We supply novelty toys to discount chains and party-goods shops, which reopen the price with us every season. They want a wall-crawling toy spider: a child puts it on a window pane and it creeps down by itself, belly to the glass and head first, in small twitchy steps. It need only travel downward, since the child carries it back to the top.

It should look like a large tarantula from across a room, with hair, eyes and spread legs. It must work straight from the pack, with nothing to buy, charge or replace. It may not mark the glass. Dust will spoil its grip, and a child must be able to restore it with household means.

This is a cheap product, often an impulse buy, so every piece and every minute of assembly has to earn its place. It is sold for children over 36 months and must meet EN 71. Children will press it on hard, poke at its underside, grab it by the legs and drop it. Nothing may come loose.

| Target or limit | Value |
|---|---|
| Yearly volume | 300,000 |
| Speed down clean, upright glass | 10 to 50 mm/s |
| Span over the legs | 85 to 115 mm |
| Length, to fit the pack | 110 mm at most |
| Height, to fit the pack | 30 mm at most |
| Mass | 16 g at most |
| Palm pressing on its back (EN 71-1 compression) | 110 N |
| Thumb pressing on whatever grips the glass | 50 N |
| Fist pulling outward on the legs of one side | 70 N |
| Peeling it off the glass by the tip of one leg | 5 N, no lasting bend |

# The design

**What keeps a spider on a window**

The toy hangs head down and its weight acts some way off the glass. That tips the tail outward and presses the head inward, so the upper contact must stick and the lower one need not.

I plan for 14.4 g (0.141 N) and carry a heavy case at the limit of 16 g (0.157 N). I estimate that the weight acts 10.7 mm off the glass. With the contacts 34.5 mm apart, the tail is pulled off with 0.157 × 10.7 / 34.5 = 0.049 N. A small tacky surface can hold that.

**Drive and grip**

| Choice | Option | Verdict |
|---|---|---|
| Drive | Wind-up spring and gears | Loses: at the 16 g limit, gravity already gives 0.157 N × 1 m = 0.16 J per metre of pane, and the toy only goes down |
| | Its own weight | Chosen |
| Grip | Tacky roller at the head, hard skid at the tail | Loses: at 16 g the skid would have to pull 0.05 N toward the glass, and the toy falls backward |
| | Tacky rollers at both ends | Loses: the weight already presses the head on, so the second roller and axle hold nothing |
| | Tacky roller at the tail, hard skid at the head | Chosen |
| Legs | Hinged and driven from the roller | Loses: the roller has only 0.141 N × 7 mm = 1.0 mN·m, and peeling needs it |
| | Fixed, clear of the glass | Chosen |

**A roller that steps and brakes**

A plain round roller would creep without steps. I use lobes of 2.4 mm radius centred on a 4.6 mm radius, which makes 14 mm over the tips.

With six lobes the axle drops 7 − (4.6 × cos 30° + 2.4) = 0.6 mm between lobes, and each step is about 7 mm. With four it would drop 1.35 mm. That grows to about 2.1 mm at the tail and leaves only 0.4 mm under a belly that rides 2.5 mm up. Six leave about 1.5 mm there, or 1.3 with the bearings' play.

When two lobes rest on the glass, the weight levers the trailing one off with 0.141 × 6.4 / 4.6 = 0.20 N. The peeling gel is the brake: it resists more the faster it peels, so the pace settles.

The gel is therefore ordered by two tests, each with one lobe on clean glass:
- it holds 0.06 N for a second, against the 0.049 N needed
- it peels at 7 to 35 mm/s under 0.20 N, which should give 10 to 50 mm/s of travel.

The compound is SEBS with white oil and a tackifier, about 30 Shore 000. An ordinary moulding TPE would not stick. The tread tapers 2° from its middle to both ends, so the roller runs straight.

**Holding the roller without grease or screws**

Grease would spoil the gel, so the bearings run dry: 2.7 mm journals in 3.0 mm notches. The notches open upward, so the axle drops in and the mould needs no slide. Keepers hanging from the top shell shut them.

A 50 N thumb puts 25 N on each journal, 2 mm from its shoulder: 25 × 2 / (π × 2.7³ / 32) = 26 MPa. Acetal yields at about 65 MPa, and I allow 39 for repeated loads. A thumb tip on mid-tread alone puts 25 × 9.3 / 6.0 = 39 MPa in the core.

Collars at both ends keep the gel off the bearing cheeks, and four ribs on the core stop it slipping round. The window in the belly is 15 by 20 mm and stays open, so the gel can be cleaned with tape or water.

**Legs that survive a fist**

Legs moulded into the shell would have to share its material. I want ABS there for solvent cement, and polypropylene in the legs because it bends a long way before it breaks. So the four legs of each side are one PP piece on a flat web, 4.5 mm thick and 21.5 mm wide.

Cement doesn't hold PP, so the web is trapped. It presses onto a post, sits in a notch of the pan and is held down by a rib of the shell.

A 70 N pull acts 11.25 mm above the web's middle. Bending is 70 × 11.25 / (21.5 × 4.5² / 6) = 11 MPa, and direct pull adds 1. I allow PP 18 MPa for repeated loads; it yields at about 30. The same pull levers the web's inner end up against the shell with roughly 788 N·mm / 10 mm = 79 N, which the pins and cement must carry: one pin alone would see 79 / 2.84 = 28 MPa, and ABS yields at about 40. Across the post's hole, 4.7 mm from that end, only 7.6 mm of web is left: 79 × 4.7 / (7.6 × 4.5² / 6) = 14.5 MPa. Direct pull adds 70 / (7.6 × 4.5) = 2 there, which makes 16.5.

The hole sets the thickness: a 3 mm web would reach 33 MPa there and yield. The extra 1.5 mm goes downward, into a deeper notch of the pan, and costs about 0.6 g and some cooling time.

Each leg follows its bending moment. It has a round belly and a narrow slot with 1.7 mm side walls at the root, and becomes a thin trough with 0.9 mm walls at the tip. Thicker legs would be stronger but would stop looking like a spider's.

**Six moulded pieces**

At 300,000 a year every piece is injection moulded. I shape them all so that the moulds open without slides.

| Piece | Material | Process and what it asks |
|---|---|---|
| Top shell | ABS | Two-plate mould parted at the seam; sculpted walls lean 3°, about 0.9 mm thick |
| Belly pan | ABS | Parted at the seam, polished; window, notches and sockets all draw upward |
| Left legs, right legs | PP | Mirror-image moulds whose parting follows the legs' arch; slots cored from below |
| Axle | Acetal | Parted along its axis; the gel's oil doesn't craze it |
| Sticky roller | TPE (tacky SEBS gel) | Moulded over the axle, parted at mid-tread |

Nothing is bought in finished. There are no cables, cells or switches.

**Closing it for good**

The seam lies 9 mm above the glass. Four pins of 1.9 mm, with crush ribs to 2.2, press into 2.0 mm sockets: one at the head, one at the tail and one inside each leg post. Solvent cement on pins and rim then bonds ABS to ABS.

Order of assembly:
1. Mould the gel round the axle, and from then on grip it only by the journals.
2. Lay the pan open side up and drop the axle into its notches.
3. Press both leg pieces onto their posts.
4. Wet pins and rim with cement, and press the shell home.
5. Spin the roller, and run samples down clean glass.

The toy isn't meant to be opened again. Cleaning the roller is the only service.

**Check against the brief**

| Target | Verdict |
|---|---|
| 300,000 a year | Six moulded pieces, no screws and straight-down assembly suit it; cavities and cycle times are still to be set |
| Cheap | Not costed: moulds, material and assembly must be priced before we quote |
| 10 to 50 mm/s | To be tested: it depends on the gel's tack |
| Span 85 to 115 mm | Met: about 101 mm |
| Length 110 mm | Met: 96 mm |
| Height 30 mm | Met: about 26 mm |
| Mass 16 g | Expected: 14.4 g on estimate, a tenth under; the first mouldings must confirm it |
| Palm, 110 N | To be tested. I expect about 20 MPa in the shell. The keepers' roots could reach 50 MPa locally if the axle took everything, but the gel squashes and the pan lands on the glass first; the axle's share by then is to be calculated |
| Thumb, 50 N | Not shown: the core can reach all of the 39 MPa allowed, and the journals' 26 rises at their sharp shoulders. The core needs more section and the shoulders a radius; the keepers are to be tested |
| Fist, 70 N | To be tested: I expect about 12 MPa in the web and 16.5 at its hole, against 18 allowed, but small spots at its corners may yield and need radii. The press fit's stretch of the hole (0.1 / 3.9 = 2.6%), the post's bending and the cemented joint must be worked out first |
| Leg tip, 5 N | To be tested: I estimate that the two longest legs begin to take a set at 6.5 to 7 N, but small spots on the slot's lip may yield at 5 N already, so it must get thicker |
| No marks, grip restored at home | To be tested: the gel is rich in oil, and a film on the glass would mean a new recipe |
| EN 71, drops, nothing loose | To be tested. The gel is only keyed to its core; if fingers can pick it off, the core needs holes for it to grip through, and more section to make up for them |
| Tarantula look | Drawn with hair, eight eyes and spread legs; to be judged across a room |

The slender legs are the main open point: an edge-on drop can bend one for good. Either they grow stouter or the buyers agree to it, which is still to be settled. The other is the gel, whose tack must be checked in every batch, because too little drops the toy and too much parks it.

design.py (build123d, millimetres) builds the pieces and their assembly, and ends with product, the parts list, where each made piece names the folder of its shop programs. Its other words: bodies: what moves as one, the first standing still; joins: how the copies of a body hold; joints: a tree, each at 0 in the pose drawn; rolls: how it runs on the floor; order: each copy with the way it comes from, and how far; show: about six seconds of the product at work; along: threaded on before the wire is fixed; wobbles: wheels off centre; yearly: how many are made in a year; spec: the ratings, loads, sizes and flows of such a product.

FILE: design.py
"""Wall-crawling spider: an unpowered toy that creeps down glass on a tacky, lobed roller.

Its weight turns the roller, whose gel holds it to the pane and brakes it as it peels off; the skid leads.
The glass is z = 0, the head points to -y, and y = 0 is the step between thorax and abdomen.
Shell, pan and legs are built where they sit; axle and roller about their own axis, along x.
"""

import math
from bisect import bisect
from functools import cache
from itertools import accumulate, pairwise

from build123d import *


# Levels and walls
RIM_Z = 9.0  # the seam between shell and pan
PAN_Z = 2.5  # the pan's clearance over the glass
TALL = 30.0  # higher than the toy
DRAFT = 0.6  # degrees, on ribs and posts
LEAN = 3.0  # degrees, on sculpted and textured walls
FULLNESS = 2.2  # of a vaulted section: 2 is an ellipse, 3 a full shoulder
SINK = 0.3  # sculpted bodies are widest this far under their parting
SHELL_WALL = 0.9
THORAX_WALL = 1.0  # thicker, for its furrows
PAN_WALL = 0.9
RIB_T = 0.9
LEAD_IN = 0.3

# Hair and creases
HAIR_PITCH, HAIR_WIDTH, HAIR_DEPTH = 1.25, 0.5, 0.1
HAIR_SWEEP = 0.8  # how far a herringbone's arms run toward the tip, in half widths
ABDOMEN_HAIRS = 40
HAIR_GATHER, GATHER_LENGTH = 16, 18.0  # toward the waist the hairs sweep so many degrees up to the middle line, over this length
CREASE_DEPTH, SEGMENT_SWELL = 0.08, 0.05  # in half widths

# Body rows: y, half width, height over the seam
THORAX = [(-23.6, 13.7, 7.0), (-18, 15.0, 8.4), (-12, 15.8, 9.2), (-6, 14.7, 9.3), (-1.5, 13.5, 9.2), (0.8, 13.2, 9.1)]
ABDOMEN = [(0, 13.7, 9.6), (3, 14.8, 11.8), (8, 16.2, 14.5), (15, 17.2, 16.5), (22, 16.8, 16.7), (28, 14.8, 15.0), (32, 11.8, 11.8), (34.8, 7.2, 7.2), (36.3, 2.2, 2.2)]

# Eye shield, eyes and furrows
SHIELD_HALF, SHIELD_LENGTH, SHIELD_LIFT, SHIELD_EDGE = 8.6, 15.0, 0.7, 0.4
SHIELD_BROW = 0.2  # it stands this far ahead of the thorax
SHIELD_RIM = 1.1  # left solid round the hollow under it
THORAX_EDGE = 0.5
MOAT_R, MOAT_DEPTH = 0.7, 0.25  # the groove round the shield
EYES = [(3.8, -20.0, 2.6), (2.3, -16.6, 1.6), (3.6, -14.4, 1.5), (2.4, -11.9, 1.5)]  # x, y, diameter
EYE_RISE = 0.22  # in diameters
FURROWS = [((3.2, -7.0), (9.6, -0.9)), ((5.0, -7.6), (13.0, -7.8))]  # from, to
FURROW_R, FURROW_DEPTH = 1.1, 0.3

# Limbs. rows: x, y, half width, height over the parting; nose: length of the rounded tip;
# creases: distances from the root; solid: length of the tip that isn't cored from below; wall: round that core
FANG = dict(rows=[(4.0, -22, 4.5, 6.2), (4.0, -27, 4.6, 6.1), (3.9, -32, 4.4, 5.1), (3.5, -36, 3.1, 3.7), (3.4, -40, 1.6, 2.0)], nose=2.0, creases=[], solid=2.2, wall=SHELL_WALL)
PALP = dict(rows=[(10.3, -22, 2.7, 3.8), (10.6, -25, 3.0, 4.4), (10.9, -29, 3.3, 4.7), (11.5, -33.5, 3.0, 4.3), (12.0, -38, 2.4, 3.5), (11.2, -44.5, 1.4, 2.0)], nose=2.2, creases=[7.5, 12.5, 16.5], solid=2.8, wall=1.05)
SPINNERET = dict(rows=[(5.1, 31, 3.8, 4.2), (5.3, 36, 3.0, 3.2), (5.3, 41.5, 1.5, 1.4)], nose=1.8, creases=[], solid=1.6, wall=SHELL_WALL)
HIPS = [
    dict(rows=[(11.8, -5.0, 2.6, 4.2), (14.5, -7.5, 3.2, 4.6), (18.8, -11.6, 3.2, 3.8)], nose=2.5, creases=[], solid=2.8, wall=SHELL_WALL),
    dict(rows=[(11.0, -3.7, 2.8, 4.4), (16.0, -4.4, 3.4, 5.0), (20.8, -5.2, 3.2, 4.0)], nose=2.5, creases=[], solid=2.8, wall=SHELL_WALL),
    dict(rows=[(11.0, -1.3, 2.8, 4.4), (16.0, -0.7, 3.4, 5.0), (20.8, 0.6, 3.2, 4.0)], nose=2.5, creases=[], solid=2.8, wall=SHELL_WALL),
    dict(rows=[(11.4, 0.6, 2.6, 4.2), (15.2, 3.5, 3.2, 4.6), (19.0, 7.4, 3.2, 3.8)], nose=2.5, creases=[], solid=2.8, wall=SHELL_WALL),
]
HIP_FAN = (-26, 24)  # bearings of the first and last hip from +x
HIP_POCKET = [(10, -1), (18.6, -1), (18.4, 1.2), (17.7, 2.4), (16.2, 3.1), (10, 3.1)]  # one room under the four hips: radius, rise over the seam
HIP_RELIEF, RELIEF_FAN = 0.6, (-34, 34)  # a chamfer under the hips clears the fillet at the legs' roots, between these bearings
LEGS = [
    dict(rows=[(15, -7.5, 2.8, 3.6), (19, -11, 2.8, 3.7), (23, -16, 2.9, 3.7), (25.8, -23, 3.0, 3.8), (26.9, -31, 3.1, 3.8), (26.2, -39, 3.0, 3.5), (24.7, -47, 2.6, 3.0), (23.1, -54.5, 1.6, 1.9)], nose=3.5, creases=[14.5, 25.5, 37], solid=4.0),
    dict(rows=[(16.5, -4.6, 3.0, 3.6), (23.5, -5.5, 3.0, 3.8), (30.5, -6, 3.1, 3.9), (36.4, -9, 3.3, 4.0), (41.2, -15, 3.4, 3.9), (45.4, -22, 3.2, 3.6), (49.2, -31.8, 2.2, 2.3)], nose=3.5, creases=[14, 25, 35.5], solid=3.5),
    dict(rows=[(16.5, -1.4, 3.0, 3.6), (23, 1.8, 3.2, 4.0), (29.6, 6.3, 3.1, 4.0), (36.5, 10.6, 3.0, 3.9), (43.2, 15, 2.9, 3.6), (49.2, 20, 2.3, 2.6)], nose=3.5, creases=[14.5, 24, 31.5], solid=3.5),
    dict(rows=[(14.8, 2.2, 2.9, 3.6), (20.2, 8.7, 3.1, 4.0), (24.8, 15.5, 3.1, 4.0), (29.2, 22.2, 3.1, 3.9), (34, 30, 2.9, 3.6), (39.3, 39.5, 2.1, 2.4)], nose=3.5, creases=[17, 27, 36.5], solid=3.5),
]
# A leg's section follows its bending moment: round with a narrow slot at the root, a thin trough at the tip.
# Rows: share of its length, depth of the belly under the widest line, side wall, roof
LEG_SECTIONS = [(0, 4.0, 1.7, 1.7), (0.2, 3.9, 1.6, 1.6), (0.45, 2.2, 1.2, 0.9), (0.7, 1.4, 1.0, 1.1), (1, 0.6, 0.9, 1.1)]
LEAST_WALL = 0.8  # over a slot, square to the skin and with its hair grooves
SLOT_FOOT, SLOT_DRAFT = 7.0, 1.0  # a leg's slot is cut from so far under the parting, with this draft
RUN_OUT = 1.8  # at the root the slot's roof climbs from the web's underside by so much a millimetre
CHANNEL_SINK, CHANNEL_END = 0.6, 1.5  # a channel's widest line under the seam, and its rounded end
CHANNEL_STEP = 2.0  # between its sections
PAD_D, PAD_RISE, PAD_AT = 1.2, 0.15, (0.26, 0.48, 0.7)  # ejector pads in the slots, at these shares of a leg

# The legs part on one arch about the middle of the waist
WAIST_Y = -2.0
HIP_R, HIP_GAP = 19.6, 0.3  # the shell's hips end here, and the legs begin
ARCH = [(17, -2.8), (24, 2.8), (29, 5.9), (35, 7.7), (41, 6.4), (48, 1.2), (53, -3.6), (57, -5.8), (66, -7)]  # radius, rise over the seam
ARCH_REACH = [(-90, 0.98), (-60, 0.98), (-25, 1.0), (20, 0.96), (50, 1.07), (90, 1.07)]  # bearing from +x, stretch of the arch that way

# The flat web that roots a cluster
WEB_T = 4.5  # the post's hole needs it when a fist pulls at the legs
WEB_Z = RIM_Z - WEB_T
WEB_R = 21.4  # the legs are solid up to here, and their bellies run into the web's edge
WEB_FRONT, WEB_BACK = -12.5, 9.0
ROOT_FILLET = 0.8  # where the legs rise from the web
WEB_PLAY = 0.15  # beside it in the pan's notch, on whose sill it lies
SHOULDER_X, TONGUE_X, TONGUE_HALF = 14.0, 3.6, 1.6
HEEL = [(18, -4), (21.1, -4), (22.3, 0.4), (22.4, 1.5), (22.1, 2.2), (18, 2.2)]  # ties the legs' roots together: radius, rise over the seam
STUB_ROOM, STUB_W, STUB_R = 0.7, 3.6, 0.4  # a relief in the heel, so far from the hips' end, clears the stub of the shell's gate
MARK_AT, MARK_D, MARK_DEPTH = (15.0, -0.8), 4.2, 0.15  # ejector mark

# Belly pan: x, y of its rim where that leaves the shell's
CHIN = [(0, -33.2), (4.0, -33.0), (6.6, -32.4), (8.4, -30.8), (10.8, -29.6), (12.5, -26.4)]
WAIST = [(14.7, -6.5), (12.5, -0.5), (14.8, 4.5)]
BILGE = 3.2
WINDOW_W, WINDOW_L, WINDOW_R = 15.0, 20.0, 0.3
WINDOW_EDGE = 0.3
WELL_T, WELL_Z = 1.0, 4.2  # the wall round the window, which stays clear under the webs
SKID_Y, SKID_R, SKID_W, SKID_EDGE = -21.0, 5.0, 8.0, 0.6
SKID_BLEND = 0.5

# Roller, axle and bearings
ROLLER_D, ROLLER_W, ROLLER_EDGE = 14.0, 12.0, 0.5
ROLLER_DRAFT = 2.0  # from the middle to both ends, so that it runs straight
ROLLER_Y, ROLLER_Z = 13.5, ROLLER_D / 2
LOBES, LOBE_R, LOBE_BLEND = 6, 2.4, 0.6  # three lobes lie in the window
CORE_D = 3.6
KEYS, KEY_W, KEY_D = 4, 1.0, 5.0  # ribs that key the gel to the core
COLLAR_D, COLLAR_T = 5.4, 0.5
THRUST_D = 4.0
END_FLOAT = 0.4
JOURNAL_D, SEAT_D = 2.7, 3.0
AXLE_L = 20.6
CHEEK_W = 7.0
KEEPER_X, KEEPER_W, KEEPER_Z = 9.3, 3.4, 7.9
TIE_Z, TIE_ANGLE = 11.0, 55  # from here a gusset climbs from each keeper to the wall

# The gel as it is ordered. The tackifier is trimmed until each batch passes both tests, with one lobe on clean glass
GEL = {
    "compound": "100 parts SEBS, 500 white oil, 50 hydrogenated tackifier; no filler, no release agent",
    "shore_000": 30,
    "holds": {"newtons": 0.06, "seconds": 1},  # on an upright pane the toy pulls its roller outward with 0.049 N
    "peels": {"newtons": 0.20, "mm_a_second": [7, 35]},  # its weight lifts the trailing lobe with this force, so it creeps at 10 to 50 mm/s
}

# Joining pins and leg posts
PINS = [(0, -28.0), (0, 31.0)]  # under the fangs and the tail
SOCKET_D, SOCKET_OD, SOCKET_Z = 2.0, 4.0, 8.8
PIN_D, PIN_Z = 1.9, 5.6  # pin and socket have no draft down to here
CRUSH_RIBS, PIN_TIGHT = 4, 0.2  # the ribs along a pin are so much wider than its socket
PILLAR_D = 2.3
POST_AT = (8.3, WAIST_Y)  # a leg post is one more socket, with the web pressed on its outside
POST_TIGHT = 0.1  # the web's hole is so much smaller than the post, which has no draft there
HOLD_DOWN = 9.5  # length of the rib across the pin over each post, which bears on the web


def slope(degrees):
    return math.tan(math.radians(degrees))


def blend(knots, rows, at):
    """The row at `at`, on a smooth curve through rows that stand at the knots."""
    k = min(max(bisect(knots, at) - 1, 0), len(knots) - 2)
    step = knots[k + 1] - knots[k]
    t = (at - knots[k]) / step

    def rate(i):
        a, b = max(i - 1, 0), min(i + 1, len(knots) - 1)
        return [(q - p) / (knots[b] - knots[a]) * step for p, q in zip(rows[a], rows[b])]

    return [(1 + 2 * t) * (1 - t) ** 2 * a + t * (1 - t) ** 2 * p + t * t * (3 - 2 * t) * b + t * t * (t - 1) * q for a, b, p, q in zip(rows[k], rows[k + 1], rate(k), rate(k + 1))]


def look_up(rows, at):
    """The rest of the row whose first number is `at`."""
    return blend([row[0] for row in rows], rows, at)[1:]


def run(rows):
    """The distance of each row from the first, in plan."""
    return [0, *accumulate(math.dist(a[:2], b[:2]) for a, b in pairwise(rows))]


def even(rows, count):
    """So many rows at even steps: a loft through uneven sections bulges."""
    knots = run(rows)
    return [blend(knots, rows, knots[-1] * k / (count - 1)) for k in range(count)]


def vault(angle, half, high):
    """Across and up of a point on a vaulted section; 0 and 180 degrees are its feet."""
    c, s = math.cos(math.radians(angle)), abs(math.sin(math.radians(angle)))
    r = (abs(c) ** FULLNESS + s**FULLNESS) ** (-1 / FULLNESS)
    return (half - slope(LEAN) * high * r * s) * r * c, high * r * s


def curve(points):
    return Edge.make_spline(points, parameters=list(range(len(points))))


def vault_wire(points):
    return Wire([curve(points), Edge.make_line(points[-1], points[0])])


def both_sides(*shapes):
    return [*shapes, *(shape.mirror(Plane.YZ) for shape in shapes)]


def post(at, z0, z1, d, draft=0.0):
    """An upright round post, d across at z0, that widens toward z1 by its draft."""
    high, plane = abs(z1 - z0), Plane((*at, z0), z_dir=(0, 0, z1 - z0))
    return Solid.make_cone(d / 2, d / 2 + high * slope(draft), high, plane) if draft else Solid.make_cylinder(d / 2, high, plane)


def lead_in(at, z, d, way):
    """The countersink at the mouth of a hole that runs from z up (way 1) or down (way -1)."""
    return post(at, z + way * 2 * LEAD_IN, z, d - 2 * LEAD_IN, 45)


def fan(section, bearings=HIP_FAN):
    """A section of radii and rises, swept round the waist from one bearing to the other."""
    first, last = bearings
    with BuildPart() as part:
        with BuildSketch(Plane((0, WAIST_Y, RIM_Z), x_dir=(1, slope(first), 0), z_dir=(slope(first), -1, 0))):
            Polygon(*section, align=None)
        revolve(axis=Axis((0, WAIST_Y, 0), (0, 0, 1)), revolution_arc=last - first)
    return part.part


def bearing_notch():
    """A journal's seat and the flared way into it, which opens upward."""
    r, mouth = SEAT_D / 2, RIM_Z - ROLLER_Z + LEAD_IN
    with BuildSketch() as notch:
        Circle(r)
        Polygon((r, 0), (r, r), (r + LEAD_IN, mouth), (-r - LEAD_IN, mouth), (-r, r), (-r, 0), align=None)
    return notch.sketch


# Limbs

RING = range(0, 181, 18)


def seam_level(x, y):
    return RIM_Z


def arch_radius(radius, bearing, power=1):
    """A radius of the arch as stretched along a bearing."""
    return HIP_R + (radius - HIP_R) * look_up(ARCH_REACH, bearing)[0] ** power


def arch_level(x, y):
    """The height of the legs' parting."""
    radius = arch_radius(math.hypot(x, y - WAIST_Y), math.degrees(math.atan2(y - WAIST_Y, x)), -1)
    return RIM_Z + look_up(ARCH, max(radius, ARCH[0][0]))[0]


def limb_length(limb):
    return run(limb["rows"])[-1]


def limb_row(limb, along):
    return blend(run(limb["rows"]), limb["rows"], along)


def limb_point(limb, level, along, across, up):
    """The point at a distance from a limb's root, to the left of its middle, and over its parting."""
    (x, y, *_), ahead = limb_row(limb, along), limb_row(limb, along + 0.1)
    heading = math.atan2(ahead[1] - y, ahead[0] - x)
    x, y = x - across * math.sin(heading), y + across * math.cos(heading)
    return x, y, level(x, y) + up


def rounding(left, nose):
    """The share of its size that a limb keeps so far from its end."""
    return math.sqrt(1 - (1 - left / nose) ** 2) if left < nose else 1


def hair_rings(limb):
    """The rings of a limb's skin: distance from the root, herringbone sweep, share of the full size, groove depth."""
    length, nose = limb_length(limb), limb["nose"]
    for start, stop in pairwise([0, *limb["creases"], length - 0.3 * nose]):
        yield start, 0, 1 - CREASE_DEPTH * bool(start), 0
        count = round((stop - start) / HAIR_PITCH)
        for k in range(1, count):
            middle = start + (stop - start) * k / count
            size = 1 - SEGMENT_SWELL * (1 - k / count) ** 2 * bool(start)
            sweep = min(HAIR_SWEEP * limb_row(limb, middle)[2], 1.5 * (middle - start), 0.55 * (stop - middle))
            yield middle - HAIR_WIDTH / 2, sweep, size, 0
            yield middle, sweep, size, HAIR_DEPTH
            yield middle + HAIR_WIDTH / 2, sweep, size, 0
    for left in (0.3, 0.18, 0.09, 0.035, 0.008):
        yield length - left * nose, 0, 1, 0


def leg_section(leg, along):
    """A leg's belly, side wall and roof."""
    return look_up(LEG_SECTIONS, along / limb_length(leg))


def limb_skin(limb, level, belly=False):
    """A limb's outside, with its creases and herringbone hair; a leg has a round belly as well."""

    def point(along, sweep, size, groove, angle, way):
        along += sweep * abs(math.cos(math.radians(angle)))
        size *= rounding(limb_length(limb) - along, limb["nose"])
        _, _, half, high = limb_row(limb, along)
        deep = high + SINK if way > 0 else leg_section(limb, along)[0]
        across, up = vault(angle, (half - groove / 3) * size, (deep - groove) * size)
        return limb_point(limb, level, along, across, way * up - SINK)

    rings = []
    for ring in hair_rings(limb):
        back = [point(*ring, angle, 1) for angle in RING]
        rings.append(Wire([curve(back), curve([point(*ring, angle, -1) for angle in range(180, -1, -30)])]) if belly else vault_wire(back))
    return Solid.make_loft(rings, ruled=True)


def channel_rings(first, last):
    """The rings of a channel that is rounded at both ends: distance from the limb's root, share of the full size."""
    ends = [CHANNEL_END * share for share in (0.02, 0.15, 0.5)]
    straight = last - first - 2 * CHANNEL_END
    count = round(straight / CHANNEL_STEP)
    middle = [first + CHANNEL_END + straight * k / count for k in range(count + 1)]
    for along in [*(first + left for left in ends), *middle, *(last - left for left in reversed(ends))]:
        yield along, rounding(min(last - along, along - first), CHANNEL_END)


def limb_channel(limb):
    """The channel that cores a fang, palp, spinneret or hip from below; it opens into the shell."""
    rings = []
    for along, size in channel_rings(-2 * CHANNEL_END, limb_length(limb) - limb["solid"]):
        _, _, half, high = limb_row(limb, along)
        section = [vault(angle, (half - limb["wall"]) * size, (high - limb["wall"] + CHANNEL_SINK) * size) for angle in RING]
        rings.append(vault_wire([limb_point(limb, seam_level, along, across, up - CHANNEL_SINK) for across, up in section]))
    return Solid.make_loft(rings, ruled=True)


def slot_start(leg):
    """How far from its root a leg leaves the web."""
    return next(k / 4 for k in range(100) if math.dist(limb_row(leg, k / 4)[:2], (0, WAIST_Y)) > WEB_R)


def slot_roof(leg, along):
    """The height of a slot's roof over the parting."""
    return min(limb_row(leg, along)[3] - leg_section(leg, along)[2], RUN_OUT * (along - slot_start(leg)) - WEB_T)


def slot_ceiling(leg, along):
    """Across and up of the vault that a slot stays under: it leaves the least wall where the leg slopes, and behind its creases."""
    size = min(share for at, _, share, _ in hair_rings(leg) if abs(at - along) < CHANNEL_STEP)

    def section(at, angle):
        _, _, half, high = limb_row(leg, at)
        return vault(angle, half * size, (high + SINK) * size)

    def skin(at, angle):
        return Vector(limb_point(leg, arch_level, at, *section(at, angle)))

    middle, step, line = Vector(limb_point(leg, arch_level, along, 0, 0)), 0.1, []
    for angle in reversed(RING):
        point = skin(along, angle)
        normal = (skin(along + step, angle) - point).cross(skin(along, angle + step) - point).normalized()
        inner = 1 - LEAST_WALL / abs(normal.dot(point - middle))
        across, up = section(along, angle)
        line.append((inner * across, inner * up - SINK))
    return line


def leg_slot(leg):
    """The slot that cores a leg from below: a round roof on straight walls."""
    rings = []
    for along, size in channel_rings(slot_start(leg), limb_length(leg) - leg["solid"]):
        ceiling = slot_ceiling(leg, along)
        half = min(limb_row(leg, along)[2] - leg_section(leg, along)[1], -ceiling[0][0], ceiling[-1][0]) * size
        eaves = slot_roof(leg, along) - half - (1 - size) * CHANNEL_END
        foot = half + (eaves + SLOT_FOOT) * slope(SLOT_DRAFT)
        roof = [limb_point(leg, arch_level, along, across, min(eaves + up, *look_up(ceiling, across))) for across, up in (vault(angle, half, half) for angle in RING)]
        corners = [roof[-1], *(limb_point(leg, arch_level, along, side * foot, -SLOT_FOOT) for side in (-1, 1)), roof[0]]
        rings.append(Wire([curve(roof), *(Edge.make_line(a, b) for a, b in pairwise(corners))]))
    return Solid.make_loft(rings, ruled=True)


# Top shell


def body_point(row, angle, groove=0.0):
    """A point round a body row. The rows lean toward the middle, so that ends and steps have draft."""
    y, half, high = row
    x, up = vault(angle, half, high + SINK)
    front, back = THORAX[0][0], ABDOMEN[-1][0]
    tilt = slope(LEAN) * (front + back - 2 * y) / (back - front)
    return x, y + tilt * (up - groove), RIM_Z - SINK + up - groove


def body(rows, count=12):
    """A smooth vault through body rows."""
    return Solid.make_loft([vault_wire([body_point(row, angle) for angle in range(0, 181, 12)]) for row in even(rows, count)])


def abdomen():
    """The egg, with lengthwise hair grooves that gather toward both ends and meet in a V at the waist."""
    widest, step = max(half for _, half, _ in ABDOMEN), 180 / (ABDOMEN_HAIRS + 3)
    flank = step * HAIR_WIDTH / HAIR_PITCH / 2
    rings = []
    for row in even(ABDOMEN, 16):
        points = [body_point(row, 0)]
        gather = HAIR_GATHER * max(1 - row[0] / GATHER_LENGTH, 0) ** 2
        for angle in (step * (n + 2) for n in range(ABDOMEN_HAIRS)):
            depth = HAIR_DEPTH * row[1] / widest / max(math.sin(math.radians(angle)), 0.4)
            points += [body_point(row, a + gather * math.sin(math.radians(2 * a)), sunk) for a, sunk in ((angle - flank, 0), (angle, depth), (angle + flank, 0))]
        rings.append(Wire.make_polygon([*points, body_point(row, 180)]))
    return Solid.make_loft(rings)


def inside(rows, wall):
    """Body rows moved in by a wall."""
    moved = []
    for before, row, after in zip([rows[0], *rows], rows, [*rows[1:], rows[-1]]):
        rise = math.atan2((after[1] + after[2] - before[1] - before[2]) / 2, after[0] - before[0])
        moved.append((row[0] + wall * math.sin(rise), row[1] - wall * math.cos(rise), row[2] - wall * math.cos(rise)))
    return moved


def thorax_level(x, y):
    """The height of the thorax's outside."""
    half, high = look_up(THORAX, y)
    up = 0
    for _ in range(8):
        up = (high + SINK) * max(1 - abs(x / (half - slope(LEAN) * up)) ** FULLNESS, 0) ** (1 / FULLNESS)
    return RIM_Z - SINK + up


def over_thorax(x, y, height):
    """The point that stands a height off the thorax, square to it."""
    z, step = thorax_level(x, y), 0.01
    normal = Vector(z - thorax_level(x + step, y), z - thorax_level(x, y + step), step).normalized()
    return Vector(x, y, z) + normal * height


def groove(path, radius):
    """A round groove along points."""
    track = Edge.make_spline(path)
    return Solid.sweep(Face(Wire.make_circle(radius, Plane(track @ 0, z_dir=track % 0))), Wire(track))


def shield_outline(grow, first):
    """Half an oval behind the thorax's front face, which starts `first` degrees from it."""
    angles = [math.radians(first + (180 - 2 * first) * k / 18) for k in range(19)]
    return [((SHIELD_HALF + grow) * math.cos(a), THORAX[0][0] + (SHIELD_LENGTH + grow) * math.sin(a)) for a in angles]


def shield_pad(wall):
    """The raised half oval of the eye shield; with a wall, the hollow under it."""
    middle, lift, rim = thorax_level(SHIELD_HALF / 2, THORAX[1][0]), SHIELD_LIFT - wall, SHIELD_RIM if wall else 0
    with BuildPart() as pad:
        add(Solid.make_loft([vault_wire([(x, y, z) for x, y in shield_outline(slope(LEAN) * (middle - z) - rim, -10)]) for z in (RIM_Z + 1, TALL)]))
        add(body([(y + (rim - SHIELD_BROW), half + lift, high + lift) for y, half, high in THORAX]), mode=Mode.INTERSECT)
    return pad.part


def eye_shield():
    """The shield with its eight eyes."""
    with BuildPart() as shield:
        add(shield_pad(0))
        fillet(shield.faces().sort_by(Axis.Z)[-1].edges(), SHIELD_EDGE)
        for x, y, d in EYES:
            ball = d * (EYE_RISE / 2 + 1 / (8 * EYE_RISE))
            with Locations(*(over_thorax(side * x, y, SHIELD_LIFT + EYE_RISE * d - ball) for side in (1, -1))):
                Sphere(ball, rotation=(90, 90, 0))
    return shield.part


def thorax():
    """The polished thorax with its furrows, and the eye shield in its moat."""
    with BuildPart() as part:
        add(body(THORAX))
        fillet(part.faces().sort_by(Axis.Y)[0].edges().sort_by(Axis.Z)[-1], THORAX_EDGE)
        for (x0, y0), (x1, y1) in FURROWS:
            path = [over_thorax(x0 + (x1 - x0) * t, y0 + (y1 - y0) * t, FURROW_R - FURROW_DEPTH * (1 - 4.4 * (t - 0.5) ** 2)) for t in (k / 6 for k in range(7))]
            add(both_sides(groove(path, FURROW_R)), mode=Mode.SUBTRACT)
        add(groove([over_thorax(x, y, MOAT_R - MOAT_DEPTH) for x, y in shield_outline(MOAT_R / 2, -3)], MOAT_R), mode=Mode.SUBTRACT)
        add(eye_shield())
    return part.part


def hips():
    """The four knuckles of the left side, which end at the legs."""
    with BuildPart() as part:
        add([limb_skin(hip, seam_level) for hip in HIPS])
        add(post((0, WAIST_Y), RIM_Z, TALL, 2 * HIP_R, -DRAFT), mode=Mode.INTERSECT)
    return part.part


@cache
def shell_skin():
    """The shell's outside as one solid, from the seam up."""
    with BuildPart() as mouth:
        add([limb_skin(FANG, seam_level), limb_skin(PALP, seam_level)])
        split(bisect_by=Plane.YZ)
        mirror(about=Plane.YZ)
    with BuildPart() as part:
        add([thorax(), abdomen()])
        add([mouth.part, *both_sides(hips(), limb_skin(SPINNERET, seam_level))])
        split(bisect_by=Plane.XY.offset(RIM_Z))
    return part.part


def hip_reliefs():
    """The chamfers under the hips' ends."""
    section = [(HIP_R - 2 * HIP_RELIEF, -HIP_RELIEF), (HIP_R + HIP_GAP, -HIP_RELIEF), (HIP_R + HIP_GAP, HIP_RELIEF + HIP_GAP)]
    return both_sides(fan(section, RELIEF_FAN))


@cache
def shell_room():
    """The hollow under the shell, with the hips' pockets and the channels of fangs, palps and spinnerets."""
    front = inside(THORAX, THORAX_WALL)
    rows = [(THORAX[0][0] + SHELL_WALL, *front[0][1:]), *front[1:], *inside(ABDOMEN, SHELL_WALL)[1:]]
    with BuildPart() as part:
        add([body(rows, 30), shield_pad(SHELL_WALL)])
        add(both_sides(fan(HIP_POCKET), *(limb_channel(limb) for limb in (FANG, PALP, SPINNERET, *HIPS))))
    return part.part


def joining_pin():
    """A pin on its pillar. Its ribs crush in the socket, and the cement runs in between them."""
    with BuildPart() as pin:
        with BuildSketch(Plane.XY.offset(PIN_Z)):
            Circle(PIN_D / 2)
            RegularPolygon((SOCKET_D + PIN_TIGHT) / 2, CRUSH_RIBS, rotation=45)
        extrude(amount=RIM_Z - PIN_Z)
        add(post((0, 0), PIN_Z, RIM_Z, PIN_D - 2 * LEAD_IN, 45), mode=Mode.INTERSECT)
        add(post((0, 0), RIM_Z, TALL, PILLAR_D, DRAFT))
    return pin.part


def keeper_gusset():
    with BuildPart() as gusset:
        with BuildSketch(Plane.XY.offset(TIE_Z)):
            with Locations((KEEPER_X, ROLLER_Y)):
                Rectangle(HIP_R - KEEPER_X, RIB_T, align=(Align.MIN, Align.CENTER))
        extrude(amount=TALL - TIE_Z, taper=-DRAFT)
        split(bisect_by=Plane((KEEPER_X, ROLLER_Y, TIE_Z), z_dir=(-slope(TIE_ANGLE), 0, 1)))
    return gusset.part


@cache
def shell_ribs():
    """What hangs inside the shell: joining pins, the keepers that shut the bearings, and the ribs that hold the webs down."""
    with BuildPart() as ribs:
        with Locations(POST_AT):
            add(joining_pin())
        with BuildSketch(Plane.XY.offset(KEEPER_Z)):
            with Locations((KEEPER_X, ROLLER_Y)):
                Rectangle(RIB_T, KEEPER_W)
        extrude(amount=TALL - KEEPER_Z, taper=-DRAFT)
        add(keeper_gusset())
        extrude(Plane((KEEPER_X, ROLLER_Y, ROLLER_Z), x_dir=(0, 1, 0), z_dir=(-1, 0, 0)) * bearing_notch(), RIB_T, both=True, mode=Mode.SUBTRACT)
        with BuildSketch(Plane.XY.offset(RIM_Z)):
            with Locations((TONGUE_X, WAIST_Y)):
                Rectangle(HOLD_DOWN, RIB_T, align=(Align.MIN, Align.CENTER))
        extrude(amount=TALL - RIM_Z, taper=-DRAFT)
        mirror(about=Plane.YZ)
        with Locations(*PINS):
            add(joining_pin())
    return ribs.part


def make_top_shell():
    with BuildPart() as part:
        add(shell_skin())
        add([shell_room() - shell_ribs(), *hip_reliefs()], mode=Mode.SUBTRACT)
        add(shell_ribs().split(Plane.XY.offset(RIM_Z), Keep.BOTTOM))
    return part.part


# Leg clusters


def hip_seat():
    """The room of the shell's hips over the webs; its rounded edge leaves the fillet at the legs' roots."""
    with BuildPart() as seat:
        add(post((0, WAIST_Y), RIM_Z, TALL, 2 * (HIP_R + HIP_GAP), DRAFT).rotate(Axis((0, WAIST_Y, 0), (0, 0, 1)), 180))
        fillet(seat.edges().sort_by(Axis.Z)[0], ROOT_FILLET)
    return seat.part


@cache
def cluster_skin():
    """The left cluster before it is cored: four legs on a flat web."""
    hole = SOCKET_OD - POST_TIGHT
    with BuildPart() as part:
        add([limb_skin(leg, arch_level, belly=True) for leg in LEGS])
        add(fan(HEEL))
        add([post((0, WAIST_Y), WEB_Z, -TALL, 3 * WEB_R), hip_seat()], mode=Mode.SUBTRACT)
        with BuildSketch(Plane.XY.offset(RIM_Z + HIP_RELIEF)):
            with Locations((HIP_R, WAIST_Y)):
                RectangleRounded(2 * STUB_ROOM, STUB_W, STUB_R)
        extrude(amount=TALL - RIM_Z, taper=-DRAFT, mode=Mode.SUBTRACT)
        with BuildSketch(Plane.XY.offset(RIM_Z)):
            front, back = WAIST_Y - TONGUE_HALF, WAIST_Y + TONGUE_HALF
            Polygon((TONGUE_X, back), (TONGUE_X, front), (SHOULDER_X, WEB_FRONT), (WEB_R, WEB_FRONT), (WEB_R, WEB_BACK), (SHOULDER_X, WEB_BACK), align=None)
            with Locations((0, WAIST_Y)):
                Circle(WEB_R, mode=Mode.INTERSECT)
        extrude(amount=-WEB_T, taper=DRAFT)
        add([post(POST_AT, WEB_Z, RIM_Z, hole), lead_in(POST_AT, WEB_Z, hole, 1), post(MARK_AT, WEB_Z, WEB_Z + MARK_DEPTH, MARK_D)], mode=Mode.SUBTRACT)
    return part.part


@cache
def cluster_channels():
    """The slots under the left legs, with their ejector pads."""
    with BuildPart() as part:
        for leg in LEGS:
            add(leg_slot(leg))
            for along in (share * limb_length(leg) for share in PAD_AT):
                roof = [limb_point(leg, arch_level, at, 0, min(slot_roof(leg, at), *look_up(slot_ceiling(leg, at), 0))) for at in (along, along - PAD_D / 2, along + PAD_D / 2)]
                add(post(roof[0][:2], min(z for _, _, z in roof) - PAD_RISE, TALL, PAD_D), mode=Mode.SUBTRACT)
    return part.part


@cache
def make_left_legs():
    with BuildPart() as part:
        add(cluster_skin())
        add(cluster_channels(), mode=Mode.SUBTRACT)
    return part.part


def make_right_legs():
    with BuildPart() as part:
        mirror(make_left_legs(), about=Plane.YZ)
    return part.part


# Belly pan


def pan_ring(inset, z):
    """The pan's outline, so far inside its rim."""
    side = even([*CHIN, *((half, y) for y, half, _ in THORAX[1:3]), *WAIST, *((half, y) for y, half, _ in ABDOMEN[2:]), (0, ABDOMEN[-1][0])], 41)
    loop = [Vector(x, y, z) for x, y in (*side, *((-x, y) for x, y in side[-2:0:-1]))]
    inward = [Vector(0, 0, 1).cross(loop[(k + 2) % len(loop)] - loop[k - 2]).normalized() for k in range(len(loop))]
    return Wire(Edge.make_spline([p + way * inset for p, way in zip(loop, inward)], periodic=True, parameters=list(range(len(loop) + 1))))


def window():
    with BuildSketch() as outline:
        with Locations((0, ROLLER_Y)):
            RectangleRounded(WINDOW_W, WINDOW_L, WINDOW_R)
    return outline.sketch


def tray(wall):
    """The pan's body with its round bilge and its skid; with a wall, the room inside it."""
    deep = RIM_Z + SINK - PAN_Z - wall
    levels = [vault(angle, BILGE - wall, deep) for angle in range(0, 81, 10)]
    levels[-1] = (levels[-1][0], deep)
    with BuildPart() as skid:
        with Locations((0, SKID_Y, SKID_R)):
            Cylinder(SKID_R - wall, SKID_W - 2 * wall, rotation=(0, 90, 180))
        fillet(skid.edges().filter_by(GeomType.CIRCLE), SKID_EDGE)
        split(bisect_by=Plane.XY.offset(SKID_R), keep=Keep.BOTTOM)
    with BuildPart() as part:
        add(Solid.make_loft([pan_ring(BILGE - across, RIM_Z + SINK - down) for across, down in levels]))
        add(skid.part)
    return part.part


@cache
def pan_skin():
    """The pan's outside as one solid, with the blend round the skid and the broken edge of the window."""
    with BuildPart() as part:
        add(tray(0))
        split(bisect_by=Plane.XY.offset(RIM_Z), keep=Keep.BOTTOM)
        floor = part.faces().filter_by(Plane.XY).sort_by(Axis.Z)[0]
        fillet(floor.inner_wires()[0].edges(), SKID_BLEND)
        with BuildSketch(Plane.XY.offset(PAN_Z + WINDOW_EDGE)):
            add(window())
        extrude(amount=-2 * WINDOW_EDGE, taper=-45, mode=Mode.SUBTRACT)
    return part.part


def roller_well():
    """The wall round the window, which rises into a notched bearing cheek on each side."""
    with BuildPart() as well:
        with BuildSketch(Plane.XY.offset(PAN_Z)):
            with Locations((0, ROLLER_Y)):
                RectangleRounded(WINDOW_W + 2 * WELL_T, WINDOW_L + 2 * WELL_T, WELL_T)
        extrude(amount=RIM_Z - PAN_Z, taper=DRAFT)
        with Locations(*((0, ROLLER_Y + side * (CHEEK_W + WINDOW_L) / 2, WELL_Z + TALL / 2) for side in (1, -1))):
            Box(2 * WINDOW_W, WINDOW_L, TALL, mode=Mode.SUBTRACT)
        extrude(Plane((0, ROLLER_Y, ROLLER_Z), x_dir=(0, 1, 0), z_dir=(1, 0, 0)) * bearing_notch(), WINDOW_W, both=True, mode=Mode.SUBTRACT)
    return well.part


def socket_bore(at):
    return [lead_in(at, SOCKET_Z, SOCKET_D, -1), post(at, SOCKET_Z, PIN_Z, SOCKET_D), post(at, PIN_Z, PAN_Z, SOCKET_D, -LEAN)]


def pan_posts():
    """The leg posts, the cross rib that ties them and that the webs are pressed down on, and the sockets for the shell's pins."""
    with BuildPart() as posts:
        add(post(POST_AT, WEB_Z, SOCKET_Z, SOCKET_OD))
        chamfer(posts.edges().group_by(Axis.Z)[-1], LEAD_IN)
        add(post(POST_AT, WEB_Z, PAN_Z, SOCKET_OD, DRAFT))
        with BuildSketch(Plane.XY.offset(WEB_Z)):
            with Locations((0, WAIST_Y)):
                Rectangle(WEB_R, RIB_T, align=(Align.MIN, Align.CENTER))
        extrude(amount=PAN_Z - WEB_Z, taper=-DRAFT)
        add(socket_bore(POST_AT), mode=Mode.SUBTRACT)
        mirror(about=Plane.YZ)
        for at in PINS:
            add(post(at, SOCKET_Z, PAN_Z, SOCKET_OD, DRAFT))
            add(socket_bore(at), mode=Mode.SUBTRACT)
    return posts.part


@cache
def pan_room():
    """All that is free in and over the pan, with the window and the notches for the webs."""
    with BuildPart() as room:
        add(tray(PAN_WALL))
        with Locations((0, 0, RIM_Z)):
            Box(4 * TALL, 4 * TALL, TALL, align=(Align.CENTER, Align.CENTER, Align.MIN))
        with BuildSketch(Plane.YZ):
            front, back, lip = WEB_FRONT - WEB_PLAY, WEB_BACK + WEB_PLAY, RIM_Z - LEAD_IN
            Polygon((front, WEB_Z), (back, WEB_Z), (back, lip), (back + LEAD_IN, RIM_Z), (front - LEAD_IN, RIM_Z), (front, lip), align=None)
        extrude(amount=WEB_R, both=True)
        add([roller_well(), pan_posts()], mode=Mode.SUBTRACT)
        with BuildSketch(Plane.XY.offset(PAN_Z + WINDOW_EDGE)):
            add(window())
        extrude(amount=TALL / 2, taper=-DRAFT)
    return room.part


def make_belly_pan():
    with BuildPart() as part:
        add(pan_skin())
        add(pan_room(), mode=Mode.SUBTRACT)
    return part.part


# Roller and axle


def core_section():
    """The axle's ribbed core, which the gel is moulded round."""
    with BuildSketch() as core:
        Circle(CORE_D / 2)
        with PolarLocations(0, KEYS):
            Rectangle(KEY_D / 2, KEY_W, align=(Align.MIN, Align.CENTER))
    return core.sketch


def make_sticky_roller():
    with BuildPart() as part:
        with BuildSketch(Plane.YZ) as tread:
            Circle(ROLLER_D / 2 - LOBE_R)
            with PolarLocations(ROLLER_D / 2 - LOBE_R, LOBES, start_angle=-90):
                Circle(LOBE_R)
            fillet([v for v in tread.vertices() if math.hypot(v.X, v.Y) < ROLLER_D / 2 - LOBE_R / 2], LOBE_BLEND)
        extrude(amount=ROLLER_W / 2, taper=ROLLER_DRAFT)
        fillet(part.faces().sort_by(Axis.X)[-1].edges(), ROLLER_EDGE)
        mirror(about=Plane.YZ)
        extrude(Plane.YZ * core_section(), ROLLER_W / 2, both=True, mode=Mode.SUBTRACT)
    return part.part


def make_axle():
    collar, thrust, end = ROLLER_W / 2, (WINDOW_W - END_FLOAT) / 2, AXLE_L / 2
    with BuildPart() as part:
        with BuildSketch():
            Polygon(
                (collar, 0), (end, 0), (end, JOURNAL_D / 2 - LEAD_IN), (end - LEAD_IN, JOURNAL_D / 2), (thrust, JOURNAL_D / 2),
                (thrust, THRUST_D / 2), (collar + COLLAR_T, COLLAR_D / 2), (collar, COLLAR_D / 2), align=None,
            )
        revolve(axis=Axis.X)
        mirror(about=Plane.YZ)
        extrude(Plane.YZ * core_section(), collar, both=True)
    return part.part


if __name__ == "__main__":
    on_axis = Location((0, ROLLER_Y, ROLLER_Z))
    assembly = Compound(children=[
        Location() * make_belly_pan(),  # Belly pan-1
        Location() * make_top_shell(),  # Top shell-1
        Location() * make_left_legs(),  # Left legs-1
        Location() * make_right_legs(),  # Right legs-1
        on_axis * make_axle(),  # Axle-1
        on_axis * make_sticky_roller(),  # Sticky roller-1
    ])

BLACK = "#1e1e1c plastic"
KNEES = (31, WAIST_Y, 18)  # the middle of a cluster's four knees
product = {
    "name": "Wall-crawling spider toy",
    "yearly": 300000,
    "pieces": {
        "Belly pan": {"folder": "belly_pan", "material": "ABS", "finish": BLACK},
        "Top shell": {"folder": "top_shell", "material": "ABS", "finish": BLACK},
        "Left legs": {"folder": "left_legs", "material": "PP", "finish": BLACK},
        "Right legs": {"folder": "right_legs", "material": "PP", "finish": BLACK},
        "Axle": {"folder": "axle", "material": "acetal (POM)", "finish": "#c8c2a8 plastic"},
        "Sticky roller": {"folder": "sticky_roller", "material": "TPE", "finish": "clear"},
    },
    # The legs aren't driven: each web is pressed on its post, keyed by the pan's notch and shut in by the shell
    "bodies": {"frame": ["Belly pan-1", "Top shell-1", "Left legs-1", "Right legs-1"], "roller": ["Axle-1", "Sticky roller-1"]},
    "joins": [
        ["Top shell-1", "Belly pan-1", "press"],  # four ribbed pins in their sockets
        ["Top shell-1", "Belly pan-1", "glue"],  # solvent cement, so that a child can't pull the halves apart
        ["Left legs-1", "Belly pan-1", "press"],  # on its post, so that it stays level until the shell is on
        ["Right legs-1", "Belly pan-1", "press"],
        ["Sticky roller-1", "Axle-1", "overmould"],  # keyed by the ribs, between the collars
    ],
    # Gravity is the only drive: it has no motor, cell, board or cable.
    "joints": [{"name": "roller", "type": "hinge", "on": "frame", "moves": "roller", "at": [0, ROLLER_Y, ROLLER_Z], "axis": [1, 0, 0]}],
    "rolls": {"along": [0, -1, 0], "wheels": [["roller", "Sticky roller-1"]], "wobbles": True},  # the roller is centred, but lobed: it bobs from lobe to lobe
    "order": [
        {"put": ["Belly pan-1"]},
        {"group": "roller", "steps": [{"put": ["Axle-1"]}, {"put": ["Sticky roller-1"], "from": [1, 0, 0], "travel": AXLE_L}]},  # the gel is shot round the axle in its mould, from the sprue's side
        {"put": ["@roller"], "from": [0, 0, 1], "travel": TALL},  # gripped by the journals' ends
        {"put": ["Left legs-1", "Right legs-1"], "from": [0, 0, 1], "travel": TALL},
        {"put": ["Top shell-1"], "from": [0, 0, 1], "travel": TALL},
    ],
    "show": [{"move": {"roll": turns * round(math.pi * ROLLER_D)}, "seconds": 1.5} for turns in (1, 2, 3, 4)],
    "spec": {
        "size": [100, 96, 25],
        "grams": 14.4,
        "loads": [
            {"on": "Top shell-1", "newtons": 110, "way": [0, 0, -1]},  # a palm presses it on the pane: the compression test of EN 71-1
            {"on": "Axle-1", "newtons": 50, "way": [0, 0, 1]},  # a thumb pushes the roller in
            {"on": "Left legs-1", "newtons": 70, "way": [1, 0, 0], "at": KNEES},  # a fist round the four knees pulls at a cluster
            *({"on": "Left legs-1", "newtons": 5, "way": [0, 0, 1], "at": limb_point(leg, arch_level, limb_length(leg) - leg["nose"] / 2, 0, 0)} for leg in LEGS[:2]),  # a child peels it off by the tip of a long leg
        ],
    },
}
